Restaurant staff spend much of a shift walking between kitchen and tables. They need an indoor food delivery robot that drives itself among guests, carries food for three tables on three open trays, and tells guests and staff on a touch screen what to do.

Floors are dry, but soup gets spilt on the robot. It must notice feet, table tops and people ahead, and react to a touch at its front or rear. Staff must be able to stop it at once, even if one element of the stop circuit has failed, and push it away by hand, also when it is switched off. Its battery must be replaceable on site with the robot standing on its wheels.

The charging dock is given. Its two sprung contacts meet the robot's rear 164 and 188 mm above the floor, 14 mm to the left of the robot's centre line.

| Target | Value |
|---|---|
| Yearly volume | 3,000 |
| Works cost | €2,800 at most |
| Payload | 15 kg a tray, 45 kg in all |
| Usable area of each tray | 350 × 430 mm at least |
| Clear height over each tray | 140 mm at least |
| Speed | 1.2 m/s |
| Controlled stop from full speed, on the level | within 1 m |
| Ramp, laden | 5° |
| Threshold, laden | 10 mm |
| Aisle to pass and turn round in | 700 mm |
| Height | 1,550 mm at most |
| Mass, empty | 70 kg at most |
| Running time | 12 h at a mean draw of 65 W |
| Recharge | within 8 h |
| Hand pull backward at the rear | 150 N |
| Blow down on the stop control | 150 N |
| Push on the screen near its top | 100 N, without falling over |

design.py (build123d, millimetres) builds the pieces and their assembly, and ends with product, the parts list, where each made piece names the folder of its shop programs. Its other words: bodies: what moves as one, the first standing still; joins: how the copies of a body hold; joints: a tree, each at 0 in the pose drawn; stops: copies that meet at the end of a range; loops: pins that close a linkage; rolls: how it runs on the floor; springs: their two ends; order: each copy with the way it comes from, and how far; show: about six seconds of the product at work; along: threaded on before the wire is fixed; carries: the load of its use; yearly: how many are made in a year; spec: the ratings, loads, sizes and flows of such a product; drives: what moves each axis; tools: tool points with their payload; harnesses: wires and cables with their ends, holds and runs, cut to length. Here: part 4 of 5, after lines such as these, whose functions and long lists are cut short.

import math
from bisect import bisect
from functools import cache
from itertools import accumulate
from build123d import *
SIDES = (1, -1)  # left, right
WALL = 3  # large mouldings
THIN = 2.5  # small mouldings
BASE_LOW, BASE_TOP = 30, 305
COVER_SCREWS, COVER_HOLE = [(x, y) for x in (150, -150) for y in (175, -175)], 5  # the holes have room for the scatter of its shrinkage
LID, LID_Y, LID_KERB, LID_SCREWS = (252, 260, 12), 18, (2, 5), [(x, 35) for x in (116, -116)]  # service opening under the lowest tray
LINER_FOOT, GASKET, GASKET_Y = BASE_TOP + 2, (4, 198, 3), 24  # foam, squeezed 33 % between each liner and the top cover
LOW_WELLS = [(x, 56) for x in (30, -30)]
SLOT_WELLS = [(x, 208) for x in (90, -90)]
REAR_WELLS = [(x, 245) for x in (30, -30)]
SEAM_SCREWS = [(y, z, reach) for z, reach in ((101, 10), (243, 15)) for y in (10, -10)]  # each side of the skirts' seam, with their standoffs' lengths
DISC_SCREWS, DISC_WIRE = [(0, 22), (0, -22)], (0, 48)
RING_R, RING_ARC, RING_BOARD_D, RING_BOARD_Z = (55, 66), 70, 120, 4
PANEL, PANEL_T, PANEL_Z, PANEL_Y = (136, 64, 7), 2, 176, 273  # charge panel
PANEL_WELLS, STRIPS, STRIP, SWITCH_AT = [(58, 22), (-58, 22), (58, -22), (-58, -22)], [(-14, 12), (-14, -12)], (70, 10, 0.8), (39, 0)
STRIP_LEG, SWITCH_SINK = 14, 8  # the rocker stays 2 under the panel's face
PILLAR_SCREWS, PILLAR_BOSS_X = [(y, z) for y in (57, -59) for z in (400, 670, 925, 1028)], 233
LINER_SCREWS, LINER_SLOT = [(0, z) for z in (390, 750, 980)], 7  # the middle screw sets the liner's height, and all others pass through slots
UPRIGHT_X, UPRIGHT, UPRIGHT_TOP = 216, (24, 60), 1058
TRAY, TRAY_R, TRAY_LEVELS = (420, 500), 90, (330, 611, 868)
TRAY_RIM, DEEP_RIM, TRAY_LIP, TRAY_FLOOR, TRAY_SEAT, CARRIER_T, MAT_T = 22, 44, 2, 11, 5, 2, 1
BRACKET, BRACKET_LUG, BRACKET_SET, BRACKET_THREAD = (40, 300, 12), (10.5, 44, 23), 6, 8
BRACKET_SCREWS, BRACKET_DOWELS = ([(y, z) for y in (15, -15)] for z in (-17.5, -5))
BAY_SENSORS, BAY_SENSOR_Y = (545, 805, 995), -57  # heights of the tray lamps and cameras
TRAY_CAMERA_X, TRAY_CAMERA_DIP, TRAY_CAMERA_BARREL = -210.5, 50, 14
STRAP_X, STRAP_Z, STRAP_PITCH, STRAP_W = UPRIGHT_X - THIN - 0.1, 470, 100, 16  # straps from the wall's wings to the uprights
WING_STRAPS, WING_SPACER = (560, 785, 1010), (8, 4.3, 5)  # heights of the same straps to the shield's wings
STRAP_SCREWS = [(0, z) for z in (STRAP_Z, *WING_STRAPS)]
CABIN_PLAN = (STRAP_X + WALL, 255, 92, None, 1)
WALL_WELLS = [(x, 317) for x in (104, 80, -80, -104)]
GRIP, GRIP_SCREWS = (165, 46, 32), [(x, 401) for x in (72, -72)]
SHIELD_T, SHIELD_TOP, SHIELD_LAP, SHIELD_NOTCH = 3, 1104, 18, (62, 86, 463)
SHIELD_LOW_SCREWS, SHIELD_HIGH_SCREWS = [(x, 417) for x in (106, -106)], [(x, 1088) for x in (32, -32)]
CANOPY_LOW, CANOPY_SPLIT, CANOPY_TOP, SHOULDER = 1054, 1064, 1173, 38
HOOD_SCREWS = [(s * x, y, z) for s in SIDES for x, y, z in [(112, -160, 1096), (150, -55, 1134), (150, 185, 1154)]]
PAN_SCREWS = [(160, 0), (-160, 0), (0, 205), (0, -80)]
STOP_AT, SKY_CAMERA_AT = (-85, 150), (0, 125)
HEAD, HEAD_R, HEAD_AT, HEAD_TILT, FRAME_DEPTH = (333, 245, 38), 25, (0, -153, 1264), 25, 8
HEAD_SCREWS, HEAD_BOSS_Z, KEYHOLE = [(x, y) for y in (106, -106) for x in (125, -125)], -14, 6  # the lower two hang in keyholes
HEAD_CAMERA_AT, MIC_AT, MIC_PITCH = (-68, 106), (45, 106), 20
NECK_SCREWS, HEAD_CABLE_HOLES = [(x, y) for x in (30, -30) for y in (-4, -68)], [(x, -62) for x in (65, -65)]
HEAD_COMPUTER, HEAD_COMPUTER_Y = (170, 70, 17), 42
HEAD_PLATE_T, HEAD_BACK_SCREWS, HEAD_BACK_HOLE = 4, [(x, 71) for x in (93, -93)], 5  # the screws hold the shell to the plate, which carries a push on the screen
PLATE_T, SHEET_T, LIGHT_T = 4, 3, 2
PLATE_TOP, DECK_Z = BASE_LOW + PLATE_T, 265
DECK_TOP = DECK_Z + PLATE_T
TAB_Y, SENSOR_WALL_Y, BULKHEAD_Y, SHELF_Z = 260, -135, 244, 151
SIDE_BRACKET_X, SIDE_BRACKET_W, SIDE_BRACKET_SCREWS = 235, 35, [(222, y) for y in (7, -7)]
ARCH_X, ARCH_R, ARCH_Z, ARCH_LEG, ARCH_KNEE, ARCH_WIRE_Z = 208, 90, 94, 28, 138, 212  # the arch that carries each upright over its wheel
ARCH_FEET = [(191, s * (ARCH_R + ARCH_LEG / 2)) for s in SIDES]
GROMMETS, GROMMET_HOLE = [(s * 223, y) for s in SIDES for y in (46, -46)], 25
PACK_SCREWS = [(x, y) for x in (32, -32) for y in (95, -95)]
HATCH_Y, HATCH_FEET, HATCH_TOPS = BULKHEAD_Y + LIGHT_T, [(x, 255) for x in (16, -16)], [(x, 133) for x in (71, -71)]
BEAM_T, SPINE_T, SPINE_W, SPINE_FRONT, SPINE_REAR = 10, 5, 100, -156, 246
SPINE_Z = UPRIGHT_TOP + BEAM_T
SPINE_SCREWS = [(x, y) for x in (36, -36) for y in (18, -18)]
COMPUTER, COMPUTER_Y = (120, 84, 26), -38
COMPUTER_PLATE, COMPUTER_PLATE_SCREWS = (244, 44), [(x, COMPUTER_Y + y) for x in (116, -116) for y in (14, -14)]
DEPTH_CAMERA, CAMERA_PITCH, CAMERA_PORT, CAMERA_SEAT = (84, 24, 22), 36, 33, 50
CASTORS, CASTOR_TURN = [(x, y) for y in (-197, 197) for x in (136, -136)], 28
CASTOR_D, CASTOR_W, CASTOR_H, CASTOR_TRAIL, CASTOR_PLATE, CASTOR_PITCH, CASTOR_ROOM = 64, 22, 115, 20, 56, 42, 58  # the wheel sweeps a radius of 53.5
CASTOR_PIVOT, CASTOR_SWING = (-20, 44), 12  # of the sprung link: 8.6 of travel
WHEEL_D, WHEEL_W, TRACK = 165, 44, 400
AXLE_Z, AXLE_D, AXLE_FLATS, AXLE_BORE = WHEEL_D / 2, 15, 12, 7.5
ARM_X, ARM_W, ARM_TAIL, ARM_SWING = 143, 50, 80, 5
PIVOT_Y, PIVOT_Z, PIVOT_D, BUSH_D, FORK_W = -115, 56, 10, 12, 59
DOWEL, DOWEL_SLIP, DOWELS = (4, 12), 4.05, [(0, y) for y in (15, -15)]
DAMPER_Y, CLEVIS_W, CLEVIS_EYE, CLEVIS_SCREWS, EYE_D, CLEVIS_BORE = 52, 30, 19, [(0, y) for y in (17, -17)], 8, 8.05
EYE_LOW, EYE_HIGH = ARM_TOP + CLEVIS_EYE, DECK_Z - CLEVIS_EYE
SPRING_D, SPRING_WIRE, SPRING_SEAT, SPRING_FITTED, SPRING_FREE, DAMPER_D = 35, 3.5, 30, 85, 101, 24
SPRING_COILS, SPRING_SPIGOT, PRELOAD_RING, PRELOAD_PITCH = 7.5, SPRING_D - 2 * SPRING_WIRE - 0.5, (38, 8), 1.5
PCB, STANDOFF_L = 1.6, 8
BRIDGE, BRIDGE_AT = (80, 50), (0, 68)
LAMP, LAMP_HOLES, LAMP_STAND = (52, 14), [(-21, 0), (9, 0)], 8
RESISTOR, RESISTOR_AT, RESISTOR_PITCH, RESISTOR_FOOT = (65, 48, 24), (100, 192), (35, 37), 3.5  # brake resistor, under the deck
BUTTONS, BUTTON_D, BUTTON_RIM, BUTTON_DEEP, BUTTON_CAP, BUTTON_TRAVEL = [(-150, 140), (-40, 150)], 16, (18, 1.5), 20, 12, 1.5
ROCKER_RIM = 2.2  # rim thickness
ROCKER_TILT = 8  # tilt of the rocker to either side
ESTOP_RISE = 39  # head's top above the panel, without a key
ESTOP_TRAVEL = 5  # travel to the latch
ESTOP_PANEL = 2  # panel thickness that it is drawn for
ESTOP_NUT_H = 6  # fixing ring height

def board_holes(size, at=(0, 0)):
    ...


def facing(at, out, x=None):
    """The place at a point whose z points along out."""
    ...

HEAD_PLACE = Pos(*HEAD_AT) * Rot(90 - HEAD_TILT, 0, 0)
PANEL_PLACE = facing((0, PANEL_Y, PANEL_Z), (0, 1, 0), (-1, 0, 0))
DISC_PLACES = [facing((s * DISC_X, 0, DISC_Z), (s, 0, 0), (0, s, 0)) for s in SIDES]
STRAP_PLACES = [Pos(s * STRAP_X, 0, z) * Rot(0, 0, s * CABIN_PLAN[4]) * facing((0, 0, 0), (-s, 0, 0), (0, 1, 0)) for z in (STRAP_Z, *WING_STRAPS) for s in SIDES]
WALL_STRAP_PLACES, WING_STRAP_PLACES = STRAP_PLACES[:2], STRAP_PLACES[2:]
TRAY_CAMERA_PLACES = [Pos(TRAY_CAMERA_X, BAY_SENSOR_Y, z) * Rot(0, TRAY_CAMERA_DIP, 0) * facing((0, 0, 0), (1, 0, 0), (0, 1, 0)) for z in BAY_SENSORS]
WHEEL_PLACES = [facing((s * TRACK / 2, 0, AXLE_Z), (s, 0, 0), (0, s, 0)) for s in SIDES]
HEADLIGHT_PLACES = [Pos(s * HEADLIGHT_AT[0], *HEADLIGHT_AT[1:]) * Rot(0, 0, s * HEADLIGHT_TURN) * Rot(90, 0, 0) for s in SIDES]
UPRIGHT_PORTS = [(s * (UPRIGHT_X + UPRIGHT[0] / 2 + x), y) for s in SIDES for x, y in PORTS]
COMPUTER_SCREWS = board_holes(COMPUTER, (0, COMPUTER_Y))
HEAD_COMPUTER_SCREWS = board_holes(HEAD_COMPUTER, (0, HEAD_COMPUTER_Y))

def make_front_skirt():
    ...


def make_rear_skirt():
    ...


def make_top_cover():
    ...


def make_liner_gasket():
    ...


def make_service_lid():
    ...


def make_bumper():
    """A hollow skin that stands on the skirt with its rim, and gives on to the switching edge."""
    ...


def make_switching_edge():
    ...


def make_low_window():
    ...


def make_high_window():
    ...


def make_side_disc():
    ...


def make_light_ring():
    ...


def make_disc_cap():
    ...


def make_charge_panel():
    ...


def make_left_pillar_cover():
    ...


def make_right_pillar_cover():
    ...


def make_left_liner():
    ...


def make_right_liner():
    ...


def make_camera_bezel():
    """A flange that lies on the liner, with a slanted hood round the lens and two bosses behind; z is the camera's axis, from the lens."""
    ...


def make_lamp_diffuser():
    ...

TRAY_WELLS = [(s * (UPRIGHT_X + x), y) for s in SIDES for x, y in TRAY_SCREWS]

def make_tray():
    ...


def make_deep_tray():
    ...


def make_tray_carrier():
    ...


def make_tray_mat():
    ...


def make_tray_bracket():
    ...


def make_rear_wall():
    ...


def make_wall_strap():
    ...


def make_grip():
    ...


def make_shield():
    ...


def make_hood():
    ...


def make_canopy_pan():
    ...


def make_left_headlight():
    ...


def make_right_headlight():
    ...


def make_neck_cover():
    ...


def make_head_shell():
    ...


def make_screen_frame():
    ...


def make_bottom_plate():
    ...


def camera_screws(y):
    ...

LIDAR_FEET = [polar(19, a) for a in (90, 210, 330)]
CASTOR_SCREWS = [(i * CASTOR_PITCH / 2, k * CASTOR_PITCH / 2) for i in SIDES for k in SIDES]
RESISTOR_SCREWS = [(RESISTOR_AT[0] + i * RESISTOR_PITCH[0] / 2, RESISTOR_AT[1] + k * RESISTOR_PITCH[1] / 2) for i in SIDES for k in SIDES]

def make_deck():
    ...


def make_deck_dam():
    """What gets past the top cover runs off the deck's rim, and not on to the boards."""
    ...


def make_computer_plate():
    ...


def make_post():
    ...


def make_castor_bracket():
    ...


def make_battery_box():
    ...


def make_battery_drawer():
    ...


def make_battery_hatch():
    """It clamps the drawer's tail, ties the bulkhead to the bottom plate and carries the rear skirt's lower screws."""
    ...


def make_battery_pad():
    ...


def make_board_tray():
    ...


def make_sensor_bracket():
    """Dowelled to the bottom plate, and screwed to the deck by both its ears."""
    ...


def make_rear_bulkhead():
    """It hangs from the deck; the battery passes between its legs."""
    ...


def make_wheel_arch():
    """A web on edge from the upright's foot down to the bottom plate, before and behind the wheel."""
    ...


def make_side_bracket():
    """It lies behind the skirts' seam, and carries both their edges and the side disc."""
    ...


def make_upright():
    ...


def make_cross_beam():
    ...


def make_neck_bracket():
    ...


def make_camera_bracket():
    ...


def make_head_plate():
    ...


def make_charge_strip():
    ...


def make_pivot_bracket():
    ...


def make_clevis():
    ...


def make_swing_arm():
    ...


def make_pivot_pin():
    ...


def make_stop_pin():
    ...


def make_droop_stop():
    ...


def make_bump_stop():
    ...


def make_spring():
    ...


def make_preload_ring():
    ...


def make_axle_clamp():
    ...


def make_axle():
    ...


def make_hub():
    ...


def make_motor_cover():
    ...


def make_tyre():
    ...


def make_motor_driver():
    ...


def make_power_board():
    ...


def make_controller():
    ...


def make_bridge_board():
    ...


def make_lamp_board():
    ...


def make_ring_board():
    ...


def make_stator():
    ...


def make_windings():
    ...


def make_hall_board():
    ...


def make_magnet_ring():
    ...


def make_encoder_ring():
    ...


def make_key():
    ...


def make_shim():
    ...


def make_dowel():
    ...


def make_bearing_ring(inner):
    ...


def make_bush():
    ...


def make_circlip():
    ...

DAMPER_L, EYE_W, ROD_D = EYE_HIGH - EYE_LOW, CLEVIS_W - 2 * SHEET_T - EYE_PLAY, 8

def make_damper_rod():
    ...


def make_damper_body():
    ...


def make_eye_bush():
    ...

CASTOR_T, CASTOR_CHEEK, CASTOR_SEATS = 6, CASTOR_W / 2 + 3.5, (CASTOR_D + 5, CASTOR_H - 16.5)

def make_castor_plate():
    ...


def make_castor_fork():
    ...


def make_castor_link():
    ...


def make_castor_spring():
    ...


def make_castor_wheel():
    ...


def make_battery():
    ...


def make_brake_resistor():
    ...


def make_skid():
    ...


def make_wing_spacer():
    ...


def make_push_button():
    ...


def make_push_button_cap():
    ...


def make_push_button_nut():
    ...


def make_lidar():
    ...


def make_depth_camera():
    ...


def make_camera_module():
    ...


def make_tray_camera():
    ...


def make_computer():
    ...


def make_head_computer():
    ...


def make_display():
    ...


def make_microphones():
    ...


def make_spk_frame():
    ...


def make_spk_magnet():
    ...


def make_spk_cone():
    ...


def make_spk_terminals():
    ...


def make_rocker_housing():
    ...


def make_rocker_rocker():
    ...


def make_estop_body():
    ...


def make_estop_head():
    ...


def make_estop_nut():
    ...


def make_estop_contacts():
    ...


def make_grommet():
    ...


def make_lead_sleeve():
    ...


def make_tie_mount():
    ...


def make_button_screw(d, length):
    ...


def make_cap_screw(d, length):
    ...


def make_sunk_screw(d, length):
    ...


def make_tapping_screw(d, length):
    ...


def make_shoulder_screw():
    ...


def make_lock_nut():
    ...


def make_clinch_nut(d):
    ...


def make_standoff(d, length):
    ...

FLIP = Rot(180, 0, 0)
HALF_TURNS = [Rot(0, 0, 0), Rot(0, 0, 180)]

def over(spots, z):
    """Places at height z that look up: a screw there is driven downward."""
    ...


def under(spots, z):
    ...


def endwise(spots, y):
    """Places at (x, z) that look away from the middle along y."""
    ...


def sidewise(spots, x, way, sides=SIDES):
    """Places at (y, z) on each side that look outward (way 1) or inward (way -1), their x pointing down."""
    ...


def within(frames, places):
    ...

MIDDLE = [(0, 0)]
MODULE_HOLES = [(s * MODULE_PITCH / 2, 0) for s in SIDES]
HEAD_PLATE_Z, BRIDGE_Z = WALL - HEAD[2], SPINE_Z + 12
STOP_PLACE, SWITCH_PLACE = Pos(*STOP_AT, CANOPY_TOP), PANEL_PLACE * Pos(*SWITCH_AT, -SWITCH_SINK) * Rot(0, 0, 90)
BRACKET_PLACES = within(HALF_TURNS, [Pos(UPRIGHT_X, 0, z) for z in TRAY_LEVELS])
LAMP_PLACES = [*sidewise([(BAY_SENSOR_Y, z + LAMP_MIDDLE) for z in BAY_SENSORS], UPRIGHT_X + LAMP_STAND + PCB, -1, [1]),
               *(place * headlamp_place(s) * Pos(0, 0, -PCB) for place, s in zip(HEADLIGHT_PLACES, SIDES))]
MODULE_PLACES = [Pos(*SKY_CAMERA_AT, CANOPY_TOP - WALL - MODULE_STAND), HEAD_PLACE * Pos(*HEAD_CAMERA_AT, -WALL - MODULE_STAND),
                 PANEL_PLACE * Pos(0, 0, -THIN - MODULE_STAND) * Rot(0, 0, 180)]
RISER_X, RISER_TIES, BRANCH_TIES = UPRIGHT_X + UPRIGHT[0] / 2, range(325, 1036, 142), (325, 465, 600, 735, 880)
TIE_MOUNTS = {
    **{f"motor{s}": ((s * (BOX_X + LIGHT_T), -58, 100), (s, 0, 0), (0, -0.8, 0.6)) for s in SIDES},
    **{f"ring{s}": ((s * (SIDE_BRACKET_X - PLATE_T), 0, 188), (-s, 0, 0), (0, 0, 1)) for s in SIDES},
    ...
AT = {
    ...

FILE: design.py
    "Panel screw": within([PANEL_PLACE], over(PANEL_WELLS, BULKHEAD_Y - PANEL_Y + PANEL_T)),
    "Charge contact": within([PANEL_PLACE], over(STRIPS, 0)),
    "Navigation computer": over([(0, COMPUTER_Y)], DECK_TOP),
    "Computer screw": over(COMPUTER_SCREWS, DECK_TOP + LIGHT_T),
    "Computer plate": over(MIDDLE, DECK_TOP),
    "Computer plate screw": over(COMPUTER_PLATE_SCREWS, DECK_TOP + LIGHT_T),
    "Deck dam": over([(0, LID_Y)], DECK_TOP),
    "Brake resistor": under([RESISTOR_AT], DECK_Z),
    "Resistor screw": under(RESISTOR_SCREWS, DECK_Z - RESISTOR_FOOT),
    "Arch nut": within(HALF_TURNS, over(ARCH_FEET, PLATE_TOP + PLATE_T)),
    "Arch screw": within(HALF_TURNS, under(ARCH_FEET, BASE_LOW)),
    "Side bracket screw": within(HALF_TURNS, under(SIDE_BRACKET_SCREWS, DECK_Z - 2 * PLATE_T)),
    "Seam standoff": within(HALF_TURNS, [facing((SIDE_BRACKET_X - PLATE_T, y, z), (1, 0, 0)) for y, z, _ in SEAM_SCREWS[:2]]),
    "Long seam standoff": within(HALF_TURNS, [facing((SIDE_BRACKET_X - PLATE_T, y, z), (1, 0, 0)) for y, z, _ in SEAM_SCREWS[2:]]),
    "Seam screw": within(HALF_TURNS, [facing((SIDE_BRACKET_X - PLATE_T + reach + WALL + 0.22, y, z), (1, 0, 0)) for y, z, reach in SEAM_SCREWS]),
    "Grommet": over(GROMMETS, DECK_Z) + sidewise([(0, ARCH_WIRE_Z)], ARCH_X, 1),
    "Tie mount": [facing(*mount) for mount in TIE_MOUNTS.values()],
    "Upright": within(HALF_TURNS, [Pos(RISER_X, 0, DECK_TOP)]),
    "Upright screw": under(UPRIGHT_PORTS, DECK_Z - PLATE_T),
    "Cross beam": over(MIDDLE, UPRIGHT_TOP),
    "Beam screw": over(UPRIGHT_PORTS, SPINE_Z),
    "Neck bracket screw": over(SPINE_SCREWS, SPINE_Z + SPINE_T),
    "Bridge standoff": over(board_holes(BRIDGE, BRIDGE_AT), SPINE_Z),
    "Bridge board": over([BRIDGE_AT], BRIDGE_Z),
    "Bridge screw": over(board_holes(BRIDGE, BRIDGE_AT), BRIDGE_Z + PCB),
    "Shield standoff": endwise(SHIELD_HIGH_SCREWS, SPINE_REAR - SPINE_T),
    "Top cover screw": over(COVER_SCREWS, DECK_TOP + WALL),
    "Lid screw": over(LID_SCREWS, DECK_TOP + WALL),
    "Skirt screw": endwise(LOW_WELLS, -TAB_Y - WALL) + endwise(SLOT_WELLS, SENSOR_WALL_Y - WALL) + endwise(LOW_WELLS, HATCH_Y + WALL) + endwise(REAR_WELLS, BULKHEAD_Y + WALL),
    "Ring board": within(DISC_PLACES, over(MIDDLE, RING_BOARD_Z)),
    "Disc screw": within(DISC_PLACES, over(DISC_SCREWS, RING_BOARD_Z + PCB + 2)),
    "Liner screw": sidewise(LINER_SCREWS, UPRIGHT_X - THIN, -1),
    "Liner gasket": over([(s * (UPRIGHT_X - GASKET[0] / 2), -GASKET_Y) for s in SIDES], BASE_TOP),
    "Pillar screw": sidewise(PILLAR_SCREWS, PILLAR_BOSS_X - 2, -1),
    "Lamp diffuser": [facing((UPRIGHT_X, BAY_SENSOR_Y, z), (1, 0, 0), (0, 1, 0)) for z in BAY_SENSORS],
    "Lamp board": LAMP_PLACES,
    "Lamp screw": within(LAMP_PLACES, under(LAMP_HOLES, 0)),
    "Camera module": MODULE_PLACES,
    "Tray camera": within(TRAY_CAMERA_PLACES, over(MIDDLE, -TRAY_CAMERA_BARREL)),
    "Module screw": within(TRAY_CAMERA_PLACES, under(MODULE_HOLES, -TRAY_CAMERA_BARREL - 2)) + within(MODULE_PLACES, under(MODULE_HOLES, -2)),
    "Tray bracket": BRACKET_PLACES,
    "Tray bracket screw": within(BRACKET_PLACES, sidewise(BRACKET_SCREWS, 0.35 - BRACKET_LUG[0], -1, [1])),
    "Tray bracket dowel": within(BRACKET_PLACES, sidewise(BRACKET_DOWELS, -DOWEL[1] / 2, 1, [1])),
    "Deep tray": over(MIDDLE, TRAY_LEVELS[0]),
    "Tray": [Pos(0, 0, z) for z in TRAY_LEVELS[1:]],
    "Tray carrier": [Pos(0, 0, z) for z in TRAY_LEVELS],
    "Tray mat": [Pos(0, 0, z + TRAY_FLOOR) for z in TRAY_LEVELS],
    "Tray screw": [place for z in TRAY_LEVELS for place in over(TRAY_WELLS, z + TRAY_SEAT)],
    "Rear wall screw": endwise(WALL_WELLS, BULKHEAD_Y + WALL),
    "Strap nut": within(STRAP_PLACES, over([(STRAP_PITCH, 0)], SHEET_T)),
    "Strap screw": [place for at in STRAP_SCREWS for place in sidewise([at], STRAP_X - SHEET_T - 0.03, -1)],
    "Wall side screw": within(WALL_STRAP_PLACES, under([(STRAP_PITCH, 0)], -WALL)),
    "Wing spacer": within(WING_STRAP_PLACES, under([(STRAP_PITCH, 0)], 0)),
    "Wing screw": within(WING_STRAP_PLACES, under([(STRAP_PITCH, 0)], -WING_SPACER[2] - SHIELD_T - 0.1)),
    "Grip": [Pos(0, CABIN_PLAN[1] - WALL, GRIP_SCREWS[0][1]) * Rot(90, 0, 0)],
    "Grip screw": endwise(GRIP_SCREWS, CABIN_PLAN[1]),
    "Low shield screw": endwise(SHIELD_LOW_SCREWS, CABIN_PLAN[1] + SHIELD_T),
    "High shield screw": endwise(SHIELD_HIGH_SCREWS, CABIN_PLAN[1] + SHIELD_T),
    "Pan screw": under(PAN_SCREWS[:2], UPRIGHT_TOP - WALL) + under(PAN_SCREWS[2:], SPINE_Z - WALL),
    "Hood screw": [Pos(x, y, z - WALL) * FLIP for x, y, z in HOOD_SCREWS],
    "Stop button nut": [STOP_PLACE * Pos(0, 0, ESTOP_PANEL - WALL)],
    "Push button": over(BUTTONS, CANOPY_TOP),
    "Push button nut": over(BUTTONS, CANOPY_TOP - WALL),
    "Head plate": within([HEAD_PLACE], over(MIDDLE, HEAD_PLATE_Z)),
    "Head plate screw": within([HEAD_PLACE], over(NECK_SCREWS, HEAD_PLATE_Z + HEAD_PLATE_T)),
    "Head plate nut": within([HEAD_PLACE], over(HEAD_BACK_SCREWS, HEAD_PLATE_Z + HEAD_PLATE_T)),
    "Head back screw": within([HEAD_PLACE], under(HEAD_BACK_SCREWS, -HEAD[2])),
    "Head standoff": within([HEAD_PLACE], over(HEAD_COMPUTER_SCREWS, HEAD_PLATE_Z)),
    "Head computer": within([HEAD_PLACE], over([(0, HEAD_COMPUTER_Y)], HEAD_PLATE_Z + STANDOFF_L)),
    "Head computer screw": within([HEAD_PLACE], over(HEAD_COMPUTER_SCREWS, HEAD_PLATE_Z + STANDOFF_L + PCB)),
    "Microphone array": within([HEAD_PLACE], over([MIC_AT], -WALL)),
    "Head shell screw": within([HEAD_PLACE], under(HEAD_SCREWS, HEAD_BOSS_Z - 2)),
}

# Machine screws that have no lock nut are bought with a thread-locking patch, which their names leave out
FASTENERS = {
    "CLINCH M3": ["Small bulkhead nut"],
    "CLINCH M4": ["Box nut", "Sensor bracket nut", "Bulkhead nut", "Strap nut", "Hatch nut", "Head plate nut"],
    "CLINCH M6": ["Arch nut"],
    "ISO10642 M4x10": ["Pack screw"],
    "ISO4762 M6x20": ["Clamp screw"],
    "ISO7380 M3x10": ["Motor cover screw"],
    "ISO7380 M3x20": ["Disc screw"],
    "ISO7380 M3x6": ["Board screw", "Top camera screw", "Speaker screw", "Panel screw", "Bridge screw", "Head computer screw"],
    "ISO7380 M3x8": ["Camera screw", "Lidar screw", "Shelf screw"],
    "ISO7380 M4x10": ["Liner screw", "High shield screw", "Pan screw", "Drawer screw", "Sensor top screw", "Seam screw", "Head back screw"],
    "ISO7380 M4x12": ["Tray screw"],
    "ISO7380 M4x14": ["Strap screw", "Wing screw"],
    "ISO7380 M4x6": ["Board tray screw", "Camera bracket screw", "Computer plate screw"],
    "ISO7380 M4x8": ["Skid screw", "Hatch screw", "Lid screw", "Box screw", "Bulkhead top screw", "Side bracket screw", "Top cover screw", "Skirt screw", "Rear wall screw", "Wall side screw",
                     "Computer screw", "Sensor bracket screw", "Resistor screw"],
    "ISO7380 M5x12": ["Head plate screw"],
    "ISO7380 M5x20": ["Tray bracket screw"],
    "ISO7380 M6x10": ["Castor screw"],
    "ISO7380 M6x14": ["Neck bracket screw", "Arch screw"],
    "ISO7380 M6x16": ["Post screw", "Castor bracket screw", "Pivot bracket screw", "Stop pin screw", "Clevis screw"],
    "ISO7380 M6x25": ["Beam screw", "Upright screw"],
    "STANDOFF M3x12": ["Bridge standoff"],
    "STANDOFF M3x8": ["Board standoff", "Head standoff"],
    "STANDOFF M4x10": ["Seam standoff"],
    "STANDOFF M4x14": ["Shield standoff"],
    "STANDOFF M4x15": ["Long seam standoff"],
    "TAPPING 2.2x6.5": ["Lamp screw", "Module screw"],
    "TAPPING 3.5x13": ["Grip screw", "Low shield screw", "Hood screw"],
    "TAPPING 3.5x9.5": ["Pillar screw", "Head shell screw"],
}


def fastener(name):
    standard, size = next(spec for spec, names in FASTENERS.items() if name in names).split()
    make = {"ISO7380": make_button_screw, "ISO4762": make_cap_screw, "ISO10642": make_sunk_screw, "TAPPING": make_tapping_screw, "STANDOFF": make_standoff, "CLINCH": make_clinch_nut}[standard]
    return make(*map(float, size.lstrip("M").split("x")))


if __name__ == "__main__":
    assembly = Compound(children=[
        Location() * make_bottom_plate(),  # Bottom plate-1
        *[at * make_skid() for at in AT["Skid"]],  # Skid
        *[at * fastener("Skid screw") for at in AT["Skid screw"]],  # Skid screw
        Location() * make_battery_hatch(),  # Battery hatch-1
        *[at * fastener("Hatch nut") for at in AT["Hatch nut"]],  # Hatch nut
        *[at * fastener("Hatch screw") for at in AT["Hatch screw"]],  # Hatch screw
        *[at * make_battery_drawer() for at in AT["Battery drawer"]],  # Battery drawer
        *[at * fastener("Drawer screw") for at in AT["Drawer screw"]],  # Drawer screw
        *[at * make_battery() for at in AT["Battery"]],  # Battery
        *[at * fastener("Pack screw") for at in AT["Pack screw"]],  # Pack screw
        *[at * make_battery_pad() for at in AT["Battery pad"]],  # Battery pad
        Location() * make_battery_box(),  # Battery box-1
        *[at * fastener("Box nut") for at in AT["Box nut"]],  # Box nut
        *[at * fastener("Box screw") for at in AT["Box screw"]],  # Box screw
        *[at * make_post() for at in AT["Post"]],  # Post
        *[at * fastener("Post screw") for at in AT["Post screw"]],  # Post screw
        *[at * make_castor_bracket() for at in AT["Castor bracket"]],  # Castor bracket
        *[at * make_castor_plate() for at in AT["Castor plate"]],  # Castor plate
        *[at * make_castor_fork() for at in AT["Castor fork"]],  # Castor fork
        *[at * make_castor_link() for at in AT["Castor fork"]],  # Castor link
        *[at * make_castor_spring() for at in AT["Castor spring"]],  # Castor spring
        *[at * make_castor_wheel() for at in AT["Castor wheel"]],  # Castor wheel
        *[at * fastener("Castor screw") for at in AT["Castor screw"]],  # Castor screw
        *[at * fastener("Castor bracket screw") for at in AT["Castor bracket screw"]],  # Castor bracket screw
        *[at * make_lock_nut() for at in AT["Castor bracket nut"]],  # Castor bracket nut
        *[at * make_pivot_bracket() for at in AT["Pivot bracket"]],  # Pivot bracket
        *[at * fastener("Pivot bracket screw") for at in AT["Pivot bracket screw"]],  # Pivot bracket screw
        *[at * make_lock_nut() for at in AT["Pivot bracket nut"]],  # Pivot bracket nut
        *[at * make_pivot_pin() for at in AT["Pivot pin"]],  # Pivot pin
        *[at * make_circlip() for at in AT["Circlip"]],  # Circlip
        *[at * make_swing_arm() for at in AT["Swing arm"]],  # Swing arm
        *[at * make_bush() for at in AT["Pivot bush"]],  # Pivot bush
        *[at * make_axle_clamp() for at in AT["Axle clamp"]],  # Axle clamp
        *[at * make_dowel() for at in AT["Clamp dowel"]],  # Clamp dowel
        *[at * fastener("Clamp screw") for at in AT["Clamp screw"]],  # Clamp screw
        *[at * make_stop_pin() for at in AT["Stop pin"]],  # Stop pin
        *[at * fastener("Stop pin screw") for at in AT["Stop pin screw"]],  # Stop pin screw
        *[at * make_droop_stop() for at in AT["Droop stop"]],  # Droop stop
        *[at * make_bump_stop() for at in AT["Bump stop"]],  # Bump stop
        *[at * make_clevis() for at in AT["Clevis"]],  # Clevis
        *[at * fastener("Clevis screw") for at in AT["Clevis screw"]],  # Clevis screw
        *[at * make_lock_nut() for at in AT["Clevis nut"]],  # Clevis nut
        *[at * make_damper_rod() for at in AT["Damper rod"]],  # Damper rod
        *[at * make_damper_body() for at in AT["Damper body"]],  # Damper body
        *[at * make_eye_bush() for at in AT["Eye bush"]],  # Eye bush
        *[at * make_spring() for at in AT["Suspension spring"]],  # Suspension spring
        *[at * make_preload_ring() for at in AT["Preload ring"]],  # Preload ring
        *[at * make_shoulder_screw() for at in AT["Shoulder screw"]],  # Shoulder screw
        *[at * make_lock_nut() for at in AT["Lock nut"]],  # Lock nut
        *[at * make_axle() for at in WHEEL_PLACES],  # Axle
        *[at * make_lead_sleeve() for at in AT["Lead sleeve"]],  # Lead sleeve
        *[at * make_key() for at in AT["Stator key"]],  # Stator key
        *[at * make_stator() for at in WHEEL_PLACES],  # Motor stator
        *[at * make_windings() for at in WHEEL_PLACES],  # Motor windings
        *[at * make_hall_board() for at in WHEEL_PLACES],  # Motor Hall board
        *[at * make_shim() for at in AT["Bearing shim"]],  # Bearing shim
        *[at * make_bearing_ring(inner=True) for at in AT["Wheel bearing"]],  # Bearing inner ring
        *[at * make_bearing_ring(inner=False) for at in AT["Wheel bearing"]],  # Bearing outer ring
        *[at * make_magnet_ring() for at in WHEEL_PLACES],  # Motor rotor
        *[at * make_hub() for at in WHEEL_PLACES],  # Hub
        *[at * make_motor_cover() for at in WHEEL_PLACES],  # Motor cover
        *[at * make_encoder_ring() for at in AT["Encoder ring"]],  # Encoder ring
        *[at * fastener("Motor cover screw") for at in AT["Motor cover screw"]],  # Motor cover screw
        *[at * make_tyre() for at in WHEEL_PLACES],  # Tyre
        *[at * make_board_tray() for at in AT["Board tray"]],  # Board tray
        *[at * fastener("Board tray screw") for at in AT["Board tray screw"]],  # Board tray screw
        *[at * fastener("Board standoff") for at in AT["Board standoff"]],  # Board standoff
        *[at * make_motor_driver() for at in AT["Motor driver"]],  # Motor driver
        *[at * make_power_board() for at in AT["Power board"]],  # Power board
        *[at * make_controller() for at in AT["Controller board"]],  # Controller board
        *[at * fastener("Board screw") for at in AT["Board screw"]],  # Board screw
        Location() * make_sensor_bracket(),  # Sensor bracket-1
        *[at * fastener("Sensor bracket screw") for at in AT["Sensor bracket screw"]],  # Sensor bracket screw
        *[at * fastener("Sensor bracket nut") for at in AT["Sensor bracket nut"]],  # Sensor bracket nut
        *[at * fastener("Sensor top screw") for at in AT["Sensor top screw"]],  # Sensor top screw
        *[at * make_dowel() for at in AT["Sensor dowel"]],  # Sensor dowel
        *[at * make_lidar() for at in AT["Lidar"]],  # Lidar
        *[at * fastener("Lidar screw") for at in AT["Lidar screw"]],  # Lidar screw
        *[at * make_depth_camera() for at in AT["Depth camera"]],  # Depth camera
        *[at * fastener("Shelf screw") for at in AT["Shelf screw"]],  # Shelf screw
        *[at * fastener("Camera screw") for at in AT["Camera screw"]],  # Camera screw
        Location() * make_rear_bulkhead(),  # Rear bulkhead-1
        *[at * fastener("Bulkhead nut") for at in AT["Bulkhead nut"]],  # Bulkhead nut
        *[at * fastener("Small bulkhead nut") for at in AT["Small bulkhead nut"]],  # Small bulkhead nut
        *[at * fastener("Bulkhead top screw") for at in AT["Bulkhead top screw"]],  # Bulkhead top screw
        *[at * make_spk_frame() for at in AT["Speaker"]],  # Speaker
        *[at * make_spk_magnet() for at in AT["Speaker"]],  # Speaker magnet
        *[at * make_spk_cone() for at in AT["Speaker"]],  # Speaker cone
        *[at * make_spk_terminals() for at in AT["Speaker"]],  # Speaker terminals
        *[at * fastener("Speaker screw") for at in AT["Speaker screw"]],  # Speaker screw
        PANEL_PLACE * make_charge_panel(),  # Charge panel-1
        *[at * fastener("Panel screw") for at in AT["Panel screw"]],  # Panel screw

        *[at * make_charge_strip() for at in AT["Charge contact"]],  # Charge contact
        SWITCH_PLACE * make_rocker_housing(),  # Main switch-1
        SWITCH_PLACE * make_rocker_rocker(),  # Main switch rocker-1
        Location() * make_deck(),  # Deck-1
        *[at * make_computer() for at in AT["Navigation computer"]],  # Navigation computer
        *[at * fastener("Computer screw") for at in AT["Computer screw"]],  # Computer screw
        *[at * make_computer_plate() for at in AT["Computer plate"]],  # Computer plate
        *[at * fastener("Computer plate screw") for at in AT["Computer plate screw"]],  # Computer plate screw
        *[at * make_deck_dam() for at in AT["Deck dam"]],  # Deck dam
        *[at * make_brake_resistor() for at in AT["Brake resistor"]],  # Brake resistor
        *[at * fastener("Resistor screw") for at in AT["Resistor screw"]],  # Resistor screw
        *[at * make_wheel_arch() for at in HALF_TURNS],  # Wheel arch
        *[at * fastener("Arch nut") for at in AT["Arch nut"]],  # Arch nut
        *[at * fastener("Arch screw") for at in AT["Arch screw"]],  # Arch screw
        *[at * make_side_bracket() for at in HALF_TURNS],  # Side bracket
        *[at * fastener("Side bracket screw") for at in AT["Side bracket screw"]],  # Side bracket screw
        *[at * fastener("Seam standoff") for at in AT["Seam standoff"]],  # Seam standoff
        *[at * fastener("Long seam standoff") for at in AT["Long seam standoff"]],  # Long seam standoff
        *[at * make_grommet() for at in AT["Grommet"]],  # Grommet
        *[at * make_tie_mount() for at in AT["Tie mount"]],  # Tie mount
        *[at * make_upright() for at in AT["Upright"]],  # Upright
        *[at * fastener("Upright screw") for at in AT["Upright screw"]],  # Upright screw
        *[at * make_cross_beam() for at in AT["Cross beam"]],  # Cross beam
        *[at * fastener("Beam screw") for at in AT["Beam screw"]],  # Beam screw
        Location() * make_neck_bracket(),  # Neck bracket-1
        *[at * fastener("Neck bracket screw") for at in AT["Neck bracket screw"]],  # Neck bracket screw
        Location() * make_camera_bracket(),  # Camera bracket-1
        *[at * fastener("Camera bracket screw") for at in AT["Camera bracket screw"]],  # Camera bracket screw
        *[at * fastener("Top camera screw") for at in AT["Top camera screw"]],  # Top camera screw
        *[at * fastener("Bridge standoff") for at in AT["Bridge standoff"]],  # Bridge standoff
        *[at * make_bridge_board() for at in AT["Bridge board"]],  # Bridge board
        *[at * fastener("Bridge screw") for at in AT["Bridge screw"]],  # Bridge screw
        *[at * fastener("Shield standoff") for at in AT["Shield standoff"]],  # Shield standoff
        Location() * make_top_cover(),  # Top cover-1
        *[at * fastener("Top cover screw") for at in AT["Top cover screw"]],  # Top cover screw
        Location() * make_service_lid(),  # Service lid-1
        *[at * fastener("Lid screw") for at in AT["Lid screw"]],  # Lid screw
        Location() * make_front_skirt(),  # Front skirt-1
        Location() * make_rear_skirt(),  # Rear skirt-1
        *[at * fastener("Skirt screw") for at in AT["Skirt screw"]],  # Skirt screw
        *[at * fastener("Seam screw") for at in AT["Seam screw"]],  # Seam screw
        Location() * make_low_window(),  # Low window-1
        Location() * make_high_window(),  # High window-1
        *[at * make_bumper() for at in HALF_TURNS],  # Bumper
        *[at * make_switching_edge() for at in HALF_TURNS],  # Switching edge
        *[at * make_side_disc() for at in DISC_PLACES],  # Side disc
        *[at * make_ring_board() for at in AT["Ring board"]],  # Ring board
        *[at * make_light_ring() for at in DISC_PLACES],  # Light ring
        *[at * make_disc_cap() for at in DISC_PLACES],  # Disc cap
        *[at * fastener("Disc screw") for at in AT["Disc screw"]],  # Disc screw
        Location() * make_left_liner(),  # Left liner-1
        Location() * make_right_liner(),  # Right liner-1
        *[at * fastener("Liner screw") for at in AT["Liner screw"]],  # Liner screw
        *[at * make_liner_gasket() for at in AT["Liner gasket"]],  # Liner gasket
        *[at * make_lamp_diffuser() for at in AT["Lamp diffuser"]],  # Lamp diffuser
        *[at * make_lamp_board() for at in AT["Lamp board"]],  # Lamp board
        *[at * fastener("Lamp screw") for at in AT["Lamp screw"]],  # Lamp screw
        *[at * make_camera_module() for at in AT["Camera module"]],  # Camera module
        *[at * make_camera_bezel() for at in TRAY_CAMERA_PLACES],  # Camera bezel
        *[at * make_tray_camera() for at in AT["Tray camera"]],  # Tray camera
        *[at * fastener("Module screw") for at in AT["Module screw"]],  # Module screw
        Location() * make_left_pillar_cover(),  # Left pillar cover-1
        Location() * make_right_pillar_cover(),  # Right pillar cover-1
        *[at * fastener("Pillar screw") for at in AT["Pillar screw"]],  # Pillar screw
        *[at * make_tray_bracket() for at in AT["Tray bracket"]],  # Tray bracket
        *[at * fastener("Tray bracket screw") for at in AT["Tray bracket screw"]],  # Tray bracket screw
        *[at * make_dowel() for at in AT["Tray bracket dowel"]],  # Tray bracket dowel
        *[at * make_tray_carrier() for at in AT["Tray carrier"]],  # Tray carrier
        *[at * make_deep_tray() for at in AT["Deep tray"]],  # Deep tray
        *[at * make_tray() for at in AT["Tray"]],  # Tray
        *[at * make_tray_mat() for at in AT["Tray mat"]],  # Tray mat
        *[at * fastener("Tray screw") for at in AT["Tray screw"]],  # Tray screw
        Location() * make_rear_wall(),  # Rear wall-1
        *[at * fastener("Rear wall screw") for at in AT["Rear wall screw"]],  # Rear wall screw
        *[at * make_wall_strap() for at in STRAP_PLACES],  # Wall strap
        *[at * fastener("Strap nut") for at in AT["Strap nut"]],  # Strap nut
        *[at * fastener("Strap screw") for at in AT["Strap screw"]],  # Strap screw
        *[at * fastener("Wall side screw") for at in AT["Wall side screw"]],  # Wall side screw
        *[at * make_grip() for at in AT["Grip"]],  # Grip
        *[at * fastener("Grip screw") for at in AT["Grip screw"]],  # Grip screw
        Location() * make_shield(),  # Rear shield-1
        *[at * fastener("Low shield screw") for at in AT["Low shield screw"]],  # Low shield screw
        *[at * fastener("High shield screw") for at in AT["High shield screw"]],  # High shield screw
        *[at * make_wing_spacer() for at in AT["Wing spacer"]],  # Wing spacer
        *[at * fastener("Wing screw") for at in AT["Wing screw"]],  # Wing screw
        Location() * make_canopy_pan(),  # Canopy pan-1
        *[at * fastener("Pan screw") for at in AT["Pan screw"]],  # Pan screw
        HEADLIGHT_PLACES[0] * make_left_headlight(),  # Left headlight lens-1
        HEADLIGHT_PLACES[1] * make_right_headlight(),  # Right headlight lens-1
        Location() * make_hood(),  # Hood-1
        *[at * fastener("Hood screw") for at in AT["Hood screw"]],  # Hood screw
        STOP_PLACE * make_estop_body(),  # Stop button-1
        STOP_PLACE * make_estop_head(),  # Stop button head-1
        *[at * make_estop_nut() for at in AT["Stop button nut"]],  # Stop button nut
        STOP_PLACE * make_estop_contacts(),  # Stop button contacts-1
        *[at * make_push_button() for at in AT["Push button"]],  # Push button
        *[at * make_push_button_cap() for at in AT["Push button"]],  # Push button cap
        *[at * make_push_button_nut() for at in AT["Push button nut"]],  # Push button nut
        Location() * make_neck_cover(),  # Neck cover-1
        HEAD_PLACE * make_head_shell(),  # Head shell-1
        *[at * make_head_plate() for at in AT["Head plate"]],  # Head plate
        *[at * fastener("Head plate screw") for at in AT["Head plate screw"]],  # Head plate screw
        *[at * fastener("Head plate nut") for at in AT["Head plate nut"]],  # Head plate nut
        *[at * fastener("Head back screw") for at in AT["Head back screw"]],  # Head back screw
        *[at * fastener("Head standoff") for at in AT["Head standoff"]],  # Head standoff
        *[at * make_head_computer() for at in AT["Head computer"]],  # Head computer
        *[at * fastener("Head computer screw") for at in AT["Head computer screw"]],  # Head computer screw
        HEAD_PLACE * make_screen_frame(),  # Screen frame-1
        HEAD_PLACE * make_display(),  # Display-1
        *[at * make_microphones() for at in AT["Microphone array"]],  # Microphone array
        *[at * fastener("Head shell screw") for at in AT["Head shell screw"]],  # Head shell screw
    ])


# ---------------------------------------------------------------- pieces

def made(material, finish, *names, **more):
    return {name: {"folder": name.lower().replace(" ", "_"), "material": material, "finish": finish, **more} for name in names}


def bought(what, material, finish, grams, **more):
    return {"bought": what, "material": material, "finish": finish, "grams": grams, **more}


def thread(d, start, end, male=False, pitch=None):
    return {"male": male, "d": d, "pitch": pitch or {3: 0.5, 4: 0.7, 6: 1}[d], "from": list(start), "to": list(end)}


MOTOR = "frameless outer-rotor hub motor 114 x 25, 27 slots, 30 poles, 24 V 150 W input, 5.5 N m at 6.1 A, 16 N m at 18 A, with Hall sensors and 1024-line ring encoder"
DAMPER = "oil damper 150 between eyes, 40 stroke, threaded body M24 x 1.5"
CASTOR = "sprung swivel castor, tapped top plate 56 x 56, 64 x 22 polyurethane, 45 kg, trailing link on a damping elastomer spring of 12 N/mm with 105 N preload"
STOP_BUTTON = "emergency stop button 22 mm, 40 mm head, twist release, 2 NC"
PUSH_BUTTON = "momentary push button 16 mm, flat head, IP65, 1 NO, 36 V 2 A"
ROCKER = "rectangular rocker switch 31 x 25, cut-out 28.5 x 22, 1-pole, 16 A"
SPEAKER = "full-range loudspeaker 52 x 52 x 32, 4 ohm, 5 W"
WHITE, BLACK, LIT_BLUE = "#ece7e1 paint", "black plastic", "#b4ccff plastic"

PIECES = {
    **made("structural steel S355", "black paint", "Bottom plate", "Deck", "Battery hatch", "Battery box", "Sensor bracket", "Rear bulkhead", "Neck bracket", "Wall strap", "Wheel arch", "Camera bracket"),
    **made("structural steel S355", "zinc steel", "Castor bracket", "Pivot bracket", "Swing arm", "Clevis", "Side bracket"),
    **made("free-cutting steel 11SMnPb30", "zinc steel", "Post", "Stop pin"),
    **made("stainless steel 303", "stainless steel", "Pivot pin"),
    **made("alloy steel 42CrMo4", "blackened steel", "Axle"),
    **made("spring steel", "blackened steel", "Suspension spring"),
    **made("aluminium 6061-T6", "aluminium", "Axle clamp", "Cross beam"),
    **made("aluminium 6061-T6", "aluminium", "Preload ring", threads=[thread(DAMPER_D, (0, 0, PRELOAD_RING[1]), (0, 0, -SPRING_WIRE), pitch=PRELOAD_PITCH)]),
    **made("aluminium 6063-T6", "aluminium", "Upright"),
    **made("aluminium 5052-H32", "aluminium", "Board tray", "Head plate", "Battery drawer", "Computer plate"),
    **made("aluminium 5052-H32", "black paint", "Tray carrier"),
    **made("aluminium A380", "aluminium", "Hub"),
    **made("aluminium A380", "black paint", "Motor cover", "Tray bracket"),
    **made("brass C260", "nickel", "Charge contact"),
    **made("rubber NR", "black rubber", "Tyre", "Droop stop", "Bump stop"),
    **made("foam", "dark grey foam", "Battery pad", "Liner gasket", "Deck dam"),  # closed cells
    **made("silicone", "#26262a rubber", "Tray mat"),
    **made("TPU", BLACK, "Bumper"),
    **made("PA6", BLACK, "Skid"),
    **made("PC-ABS", WHITE, "Front skirt", "Rear skirt", "Left pillar cover", "Right pillar cover", "Rear wall"),
    **made("PC-ABS", BLACK, "Top cover", "Service lid", "Side disc", "Disc cap", "Left liner", "Right liner", "Tray", "Deep tray", "Grip", "Canopy pan", "Hood", "Head shell", "Screen frame", "Camera bezel"),
    **made("PC-ABS", "#3a3a3e plastic", "Neck cover"),
    **made("PC-ABS V0", BLACK, "Charge panel"),
    **made("PC", LIT_BLUE, "Light ring", "Left headlight lens", "Right headlight lens"),
    **made("acrylic", "#0c1620 plastic", "Low window", "High window"),  # dark, clear to infrared
    **made("acrylic", "white plastic", "Lamp diffuser"),
    **made("acrylic", "#30383e clear", "Rear shield"),
    **made("FR4", "green", "Motor driver", "Power board", "Controller board", "Bridge board"),
    **made("FR4", "white", "Lamp board", "Ring board"),
    **{name: {"bought": spec} for spec, names in FASTENERS.items() for name in names},
    **{name: {"bought": "ISO7040 M6"} for name in ("Lock nut", "Castor bracket nut", "Pivot bracket nut", "Clevis nut")},
    "Bearing inner ring": {"bought": "BEARING 6202"},
    "Bearing outer ring": {"bought": "BEARING 6202"},
    **{name: {"bought": "ISO2338 4x12"} for name in ("Clamp dowel", "Sensor dowel", "Tray bracket dowel")},
    "Bearing shim": bought("shim ring DIN 988 15 x 21 x 1", "spring steel", "steel", 1.3),
    "Shoulder screw": bought("shoulder screw 8 x 30, M6, ISO 7379, 12.9", "alloy steel 12.9", "blackened steel", 19, threads=[thread(6, (0, 0, 0), (0, 0, -11), male=True)]),
    "Circlip": bought("shaft circlip DIN 471 10 x 1, groove 9.6 x 1.1", "spring steel", "blackened steel", 0.4, flexible=True),
    "Pivot bush": bought("flanged plain bush 10 x 12 x 7, flange 18, plastic", "filled pa6 with solid lubricant", "dark grey plastic", 0.56),
    "Stator key": bought("parallel key DIN6885 A 4 x 4 x 10, steel C45", "steel C45", "steel", 1.1),
    "Motor stator": bought(MOTOR, "laminated silicon steel", "steel", 690),
    "Motor windings": bought(MOTOR, "copper", "copper", 360),
    "Motor Hall board": bought(MOTOR, "glass-epoxy board", "green", 5),
    "Motor rotor": bought(MOTOR, "steel ring with neodymium magnets", "nickel", 370),
    "Encoder ring": bought("multipole magnet ring 50 x 43.7 x 3.5, 64 poles", "bonded ferrite", "black ferrite", 6),
    "Damper rod": bought(DAMPER, "steel", "chrome", 95),
    "Damper body": bought(DAMPER, "aluminium", "black paint", 110, threads=[thread(DAMPER_D, (0, 0, DAMPER_L - 14), (0, 0, 85), male=True, pitch=PRELOAD_PITCH)]),
    "Eye bush": bought("flanged reducer bush for a damper eye, 8 x 12, flange 16 x 5.5", "acetal (POM)", BLACK, 1.7),
    "Castor plate": bought(CASTOR, "zinc steel", "zinc steel", 175, threads=[thread(6, (*at, 0), (*at, -CASTOR_T)) for at in CASTOR_SCREWS]),
    "Castor fork": bought(CASTOR, "zinc steel", "zinc steel", 160),
    "Castor link": bought(CASTOR, "zinc steel", "zinc steel", 90),
    "Castor spring": bought(CASTOR, "polyurethane rubber", "yellow rubber", 8),
    "Castor wheel": bought(CASTOR, "polyurethane on nylon", "dark grey plastic", 70),
    "Battery": bought("lithium-ion (NMC) battery pack 7S7P 25.6 V 35 Ah 896 Wh, 30 A, 60 A for 10 s, XT60 socket, with a 30 A fuse, protection board, thermistor and a gauge that reports by CAN",
                      "lithium cells in a plastic case", "#1f5fb0 plastic", 4500, threads=[thread(4, (*at, 0), (*at, 8)) for at in PACK_SCREWS]),
    "Switching edge": bought("self-adhesive miniature safety edge 10 x 10 x 380, trips at 1.5 mm, with 8k2 end resistor and socket", "rubber EPDM", "black rubber", 25),
    "Lidar": bought("time-of-flight lidar 905 nm, 25 m, 5 V 2 W, 52 x 67", "plastic", BLACK, 140, threads=[thread(3, (*at, 0), (*at, 6)) for at in LIDAR_FEET]),
    "Depth camera": bought("stereo depth camera 84 x 24 x 22, USB-C, 5 V 2 W", "aluminium", "black paint", 70, threads=[
        t for x, _ in camera_screws(0) for t in (thread(3, (x, 0, -DEPTH_CAMERA[2]), (x, 0, 5.5 - DEPTH_CAMERA[2])),
                                                 thread(3, (x, -DEPTH_CAMERA[1] / 2, -DEPTH_CAMERA[2] / 2), (x, 5.5 - DEPTH_CAMERA[1] / 2, -DEPTH_CAMERA[2] / 2)))]),
    "Camera module": bought("USB camera module 28 x 12, wide angle, 5 V 0.5 W", "glass-epoxy board", BLACK, 4),
    "Tray camera": bought("USB camera module 28 x 12, fisheye, 160 x 90 degrees, 5 V 0.5 W", "glass-epoxy board", BLACK, 5),
    "Brake resistor": bought("aluminium-housed braking resistor 6R8 100 W, 65 x 48 x 24, with leads and thermal fuse", "aluminium", "aluminium", 115),
    "Wing spacer": bought("polyamide spacer 8 x 4.3 x 5", "pa66", BLACK, 0.2),
    "Push button": bought(PUSH_BUTTON, "pa66", BLACK, 6, threads=[thread(BUTTON_D, (0, 0, -BUTTON_DEEP), (0, 0, -0.5), male=True, pitch=1)]),
    "Push button cap": bought(PUSH_BUTTON, "pa66", BLACK, 0.7),
    "Push button nut": bought(PUSH_BUTTON, "brass", "nickel", 2.8, threads=[thread(BUTTON_D, (0, 0, -3), (0, 0, 0), pitch=1)]),
    "Navigation computer": bought("fanless ARM computer 120 x 84 x 26 with CAN, USB and audio amplifier, 12 V 10 W", "aluminium", "dark grey paint", 330,
                                  threads=[thread(4, (*at, 0), (*at, -8)) for at in board_holes(COMPUTER)]),
    "Head computer": bought("eight-core Android computer board 170 x 70 with heat sink, Wi-Fi and 4G aerials, 12 V 7 W", "glass-epoxy board", "green", 130),
    "Display": bought("14 inch touch display 1920 x 1080 with cover glass, 12 V 5 W", "glass", "#4632d2 plastic", 520),
    "Microphone array": bought("six-microphone array 114 x 10, USB, 5 V 0.3 W", "glass-epoxy board", BLACK, 6),
    "Speaker": bought(SPEAKER, "zinc steel", "zinc steel", 67),
    "Speaker magnet": bought(SPEAKER, "hard ferrite", "black ferrite", 37),
    "Speaker cone": bought(SPEAKER, "paper", "black paper", 1.4, flexible=True),
    "Speaker terminals": bought(SPEAKER, "tinned brass on fibre board", "tin", 0.4),
    "Main switch": bought(ROCKER, "pa66", BLACK, 9.4),
    "Main switch rocker": bought(ROCKER, "pa66", BLACK, 3.1),
    "Stop button": bought(STOP_BUTTON, "pa6", "yellow plastic", 14, threads=[thread(22, (0, 0, -13), (0, 0, -0.5), male=True, pitch=1.5)]),
    "Stop button head": bought(STOP_BUTTON, "pa6", "red plastic", 14),
    "Stop button nut": bought(STOP_BUTTON, "pa6", "grey plastic", 4, threads=[thread(22, (0, 0, -ESTOP_PANEL - ESTOP_NUT_H), (0, 0, -ESTOP_PANEL), pitch=1.5)]),
    "Stop button contacts": bought(STOP_BUTTON, "pa6", "grey plastic", 28),
    "Grommet": bought("rubber grommet for a 25 mm hole, 25 x 21, 4 mm panel", "rubber", "black rubber", 2.4),
    "Lead sleeve": bought("push-in strain relief sleeve for a 7.5 mm bore, 4.8 mm cable", "rubber", "black rubber", 0.4),
    "Tie mount": bought("self-adhesive cable tie mount 19 x 19", "pa66", "white plastic", 0.7),
}


# ---------------------------------------------------------------- bodies, joints and joins

def copy(name, *numbers):
    return [f"{name}-{n}" for n in numbers]


def every(name):
    return copy(name, *range(1, len(AT[name]) + 1))


def share(name, k, count):
    """The k-th set of count copies."""
    return copy(name, *range((k - 1) * count + 1, k * count + 1))


def mounts(*starts):
    return [f"Tie mount-{k}" for k, name in enumerate(TIE_MOUNTS, 1) if name.startswith(starts)]


def seam_standoffs(k):
    return share("Seam standoff", k, 2) + share("Long seam standoff", k, 2)


def joined(how, base, *others):
    return [[other, base, how] for other in others]


X, Y, Z = [1, 0, 0], [0, 1, 0], [0, 0, 1]
DRIVES = [(1, 1, "left"), (2, -1, "right")]
CASTOR_NAMES = ["front left", "front right", "rear left", "rear right"]
BODIES, JOINTS, JOINS, CASTOR_SPRINGS = {"frame": ["Bottom plate-1"]}, [], [], []

for k, s, side in DRIVES:
    BODIES[f"{side} arm"] = [*(f"{name}-{k}" for name in ("Swing arm", "Axle clamp", "Axle", "Lead sleeve", "Stator key", "Motor stator", "Motor windings", "Motor Hall board", "Bearing shim", "Clevis", "Shoulder screw", "Lock nut")),
                             *share("Pivot bush", k, 2), *share("Clamp screw", k, 4), *share("Clamp dowel", k, 2), *share("Clevis screw", k, 2), *share("Clevis nut", k, 2), *share("Bearing inner ring", k, 2)]
    BODIES[f"{side} wheel"] = [*(f"{name}-{k}" for name in ("Hub", "Tyre", "Motor rotor", "Motor cover", "Encoder ring")), *share("Motor cover screw", k, 6), *share("Bearing outer ring", k, 2)]
    BODIES[f"{side} damper"] = [f"Damper body-{k}", f"Preload ring-{k}", *share("Eye bush", k, 2)]
    BODIES[f"{side} damper rod"] = [f"Damper rod-{k}"]
    JOINTS += [
        {"name": f"{side} suspension", "type": "hinge", "on": "frame", "moves": f"{side} arm", "at": [s * ARM_X, PIVOT_Y, PIVOT_Z], "axis": X, "range": [-ARM_SWING, ARM_SWING], "holds_by": "load"},  # the floor holds it against its spring
        {"name": f"{side} wheel", "type": "hinge", "on": f"{side} arm", "moves": f"{side} wheel", "at": [s * TRACK / 2, 0, AXLE_Z], "axis": X},
        {"name": f"{side} damper eye", "type": "hinge", "on": "frame", "moves": f"{side} damper", "at": [s * ARM_X, DAMPER_Y, EYE_HIGH], "axis": X},
        {"name": f"{side} damper stroke", "type": "slide", "on": f"{side} damper", "moves": f"{side} damper rod", "at": [s * ARM_X, DAMPER_Y, EYE_LOW + 75], "axis": Z, "range": [-15, 15]}]
    JOINS += [*joined("press", f"Swing arm-{k}", *share("Pivot bush", k, 2)), *joined("press", f"Axle-{k}", f"Motor stator-{k}", f"Lead sleeve-{k}"),
              *joined("press", f"Axle clamp-{k}", *share("Clamp dowel", k, 2)), *joined("press", f"Damper body-{k}", *share("Eye bush", k, 2)),
              *joined("press", f"Wheel arch-{k}", *share("Arch nut", k, 2)), *joined("snap", f"Wheel arch-{k}", f"Grommet-{4 + k}"),
              *joined("glue", f"Hub-{k}", f"Motor rotor-{k}"), *joined("overmould", f"Hub-{k}", f"Tyre-{k}"), *joined("glue", f"Motor cover-{k}", f"Encoder ring-{k}"),
              *joined("press", f"Hub-{k}", f"Bearing outer ring-{2 * k - 1}"), *joined("press", f"Motor cover-{k}", f"Bearing outer ring-{2 * k}"),
              *joined("press", f"Stop pin-{k}", f"Droop stop-{k}", f"Bump stop-{k}"), *joined("snap", f"Pivot pin-{k}", f"Circlip-{k}"),
              *joined("press", f"Pivot bracket-{k}", f"Pivot pin-{k}"), *joined("press", f"Side bracket-{k}", *seam_standoffs(k)),
              *joined("glue", f"Side bracket-{k}", *mounts(f"ring{s}")), *joined("glue", f"Upright-{k}", *mounts(f"riser{s}", f"branch{s}"))]

for k, (name, (x, y)) in enumerate(zip(CASTOR_NAMES, CASTORS), 1):
    BODIES[f"{name} fork"], BODIES[f"{name} link"], BODIES[f"{name} castor"] = [f"Castor fork-{k}"], [f"Castor link-{k}"], [f"Castor wheel-{k}"]
    JOINTS += [{"name": f"{name} swivel", "type": "hinge", "on": "frame", "moves": f"{name} fork", "at": [x, y, CASTOR_H - 10], "axis": Z},
               {"name": f"{name} link", "type": "hinge", "on": f"{name} fork", "moves": f"{name} link", "at": [x, y + CASTOR_PIVOT[0], CASTOR_PIVOT[1]], "axis": X, "range": [0, CASTOR_SWING], "holds_by": "load"},
               {"name": f"{name} castor", "type": "hinge", "on": f"{name} link", "moves": f"{name} castor", "at": [x, y + CASTOR_TRAIL, CASTOR_D / 2], "axis": X}]
    CASTOR_SPRINGS.append({"copy": f"Castor spring-{k}", "from": [f"{name} link", [x, y + CASTOR_TRAIL, CASTOR_SEATS[0]]], "to": [f"{name} fork", [x, y + CASTOR_TRAIL, CASTOR_SEATS[1]]]})

BODIES["stop head"], BODIES["rocker"] = ["Stop button head-1"], ["Main switch rocker-1"]
JOINTS += [{"name": "stop button", "type": "slide", "on": "frame", "moves": "stop head", "at": [*STOP_AT, CANOPY_TOP + ESTOP_RISE], "axis": [0, 0, -1], "range": [0, ESTOP_TRAVEL],
            "holds_by": ["Stop button head-1", "Stop button-1"]},
           {"name": "main switch", "type": "hinge", "on": "frame", "moves": "rocker", "at": [-SWITCH_AT[0], PANEL_Y - SWITCH_SINK + ROCKER_RIM / 2, PANEL_Z], "axis": X, "range": [0, 2 * ROCKER_TILT],
            "holds_by": ["Main switch rocker-1", "Main switch-1"]}]
for k, (name, at) in enumerate(zip(("power button", "release button"), BUTTONS), 1):
    BODIES[f"{name} cap"] = [f"Push button cap-{k}"]
    JOINTS.append({"name": name, "type": "slide", "on": "frame", "moves": f"{name} cap", "at": [*at, CANOPY_TOP], "axis": [0, 0, -1], "range": [0, BUTTON_TRAVEL],
                   "holds_by": [f"Push button cap-{k}", f"Push button-{k}"]})

JOINS += [*joined("glue", "Battery box-1", "Battery pad-1", *mounts("motor")), *joined("glue", "Cross beam-1", *mounts("beam")),
          *joined("glue", "Neck bracket-1", *mounts("spine")), *joined("glue", "Deck-1", *mounts("deck")), *joined("glue", "Canopy pan-1", *mounts("pan")),
          *joined("glue", "Board tray-1", *mounts("tray")), *joined("press", "Board tray-1", *every("Board standoff")), *joined("press", "Head plate-1", *every("Head standoff"), *every("Head plate nut")),
          *joined("press", "Neck bracket-1", *every("Bridge standoff"), *every("Shield standoff")), *joined("snap", "Deck-1", *share("Grommet", 1, 4)),
          *joined("press", "Rear bulkhead-1", *every("Bulkhead nut"), *every("Small bulkhead nut")), *joined("press", "Sensor bracket-1", *every("Sensor bracket nut")),
          *joined("press", "Battery box-1", *every("Box nut")), *joined("snap", "Charge panel-1", "Main switch-1"), *joined("glue", "Charge panel-1", *every("Charge contact")),
          *joined("glue", "Front skirt-1", "Low window-1", "High window-1"), *joined("snap", "Rear skirt-1", "Bumper-1"), *joined("snap", "Front skirt-1", "Bumper-2"),
          *joined("glue", "Left liner-1", *every("Lamp diffuser")), *joined("glue", "Canopy pan-1", "Left headlight lens-1", "Right headlight lens-1"),
          *joined("glue", "Rear skirt-1", "Switching edge-1"), *joined("glue", "Front skirt-1", "Switching edge-2"), *joined("glue", "Screen frame-1", "Display-1", "Microphone array-1"),
          *joined("press", "Bottom plate-1", *every("Sensor dowel")), *joined("press", "Battery hatch-1", *every("Hatch nut")), *joined("glue", "Deck-1", "Deck dam-1"),
          *joined("glue", "Top cover-1", *every("Liner gasket")), *joined("glue", "Right liner-1", *copy("Camera bezel", 1, 2, 3)),
          *([nut, f"Wall strap-{k}", "press"] for k, nut in enumerate(every("Strap nut"), 1)),
          *(join for k, bracket in enumerate(every("Tray bracket"), 1) for join in joined("press", bracket, *share("Tray bracket dowel", k, 2)))]
TRAYS = ["Deep tray-1", "Tray-1", "Tray-2"]
JOINS += [[mat, shelf, "rests"] for mat, shelf in zip(every("Tray mat"), TRAYS)]


# ---------------------------------------------------------------- order of assembly

ABOVE, BELOW, FORE, AFT = (0, 0, 1), (0, 0, -1), (0, -1, 0), (0, 1, 0)


def put(what, way=None, travel=40):
    step = {"put": [what] if isinstance(what, str) else what}
    return {**step, "from": list(way), "travel": travel} if way else step


def lead(what, *moves):
    return {**put(what), "path": [list(move) for move in moves]}


def group(name, *steps):
    return {"group": name, "steps": list(steps)}


def axis_of(place, way=1):
    return tuple(Plane(place).z_dir * way)


def drive_steps(k, s, side):
    out, inward = (s, 0, 0), (-s, 0, 0)
    outer, inner = ([f"Bearing inner ring-{n}", f"Bearing outer ring-{n}"] for n in (2 * k - 1, 2 * k))
    return [
        # each bearing is pressed into its seat by its outer ring; a press with a chuck for the hub and a collet for the axle keeps the magnets off the teeth until the journal enters
        group(f"{side} rotor", put(f"Hub-{k}"), put(f"Tyre-{k}", inward, 60), put(outer, inward, 60), put(f"Motor rotor-{k}", inward, 50)),
        group(f"{side} cover", put(f"Motor cover-{k}"), put(inner, out), put(f"Encoder ring-{k}", out)),
        group(f"{side} clamp", put(f"Axle clamp-{k}"), put(share("Clamp dowel", k, 2), BELOW)),
        group(f"{side} motor", put(f"Axle-{k}"), put(f"Stator key-{k}", ABOVE), put([f"Motor stator-{k}", f"Motor windings-{k}", f"Motor Hall board-{k}"], out, 50), put(f"Bearing shim-{k}", out),
              put(f"@{side} rotor", out, 60), put(f"@{side} cover", inward, 80), put(share("Motor cover screw", k, 6), inward), put(f"@{side} clamp", inward, 60), put(f"Lead sleeve-{k}", inward)),
        group(f"{side} strut", put([f"Damper rod-{k}", f"Damper body-{k}"]), put(f"Suspension spring-{k}", ABOVE, 160), put(f"Preload ring-{k}", ABOVE, 70),
              put(f"Eye bush-{2 * k - 1}", out), put(f"Eye bush-{2 * k}", inward)),
        group(f"{side} drive", put(f"Swing arm-{k}"), put(f"Pivot bush-{2 * k - 1}", out), put(f"Pivot bush-{2 * k}", inward), put(f"Clevis-{k}", ABOVE), put(share("Clevis screw", k, 2), ABOVE),
              put(share("Clevis nut", k, 2), BELOW), put(f"@{side} strut", ABOVE), put(f"Shoulder screw-{k}", out, 50), put(f"Lock nut-{k}", inward), put(f"@{side} motor", ABOVE, 260), put(share("Clamp screw", k, 4), BELOW)),
        put(f"Pivot bracket-{k}", ABOVE), put(share("Pivot bracket screw", k, 2), BELOW), put(share("Pivot bracket nut", k, 2), ABOVE), put(f"Droop stop-{k}", ABOVE), put(f"@{side} drive", ABOVE, 150),
        put(f"Pivot pin-{k}", out, 90), put(f"Circlip-{k}", inward, 10),
        group(f"{side} stop", put(f"Stop pin-{k}"), put(f"Bump stop-{k}", BELOW, 60)), put(f"@{side} stop", ABOVE, 150), put(f"Stop pin screw-{k}", BELOW)]


def castor_steps(k):
    return [group(f"castor {k}", put(f"Castor bracket-{k}"), put([f"Castor {part}-{k}" for part in ("plate", "fork", "link", "spring", "wheel")], BELOW, 100), put(share("Castor screw", k, 4), ABOVE)),
            put(f"@castor {k}", ABOVE, 100), put(share("Castor bracket screw", k, 4), BELOW), put(share("Castor bracket nut", k, 4), ABOVE, 100)]


def arch_steps(k, s, side):
    return [group(f"{side} side bracket", put(f"Side bracket-{k}"), put(seam_standoffs(k) + mounts(f"ring{s}"), (-s, 0, 0))),
            group(f"{side} arch", put(f"Wheel arch-{k}"), put(share("Arch nut", k, 2), ABOVE), put(f"Grommet-{4 + k}", (-s, 0, 0)), put(f"@{side} side bracket", (s, 0, 0)), put(share("Side bracket screw", k, 2), BELOW)),
            put(f"@{side} arch", BELOW)]


def lamp_steps(k):
    back = axis_of(LAMP_PLACES[k - 1], -1)
    return [put(f"Lamp board-{k}", back), put(share("Lamp screw", k, 2), back)]
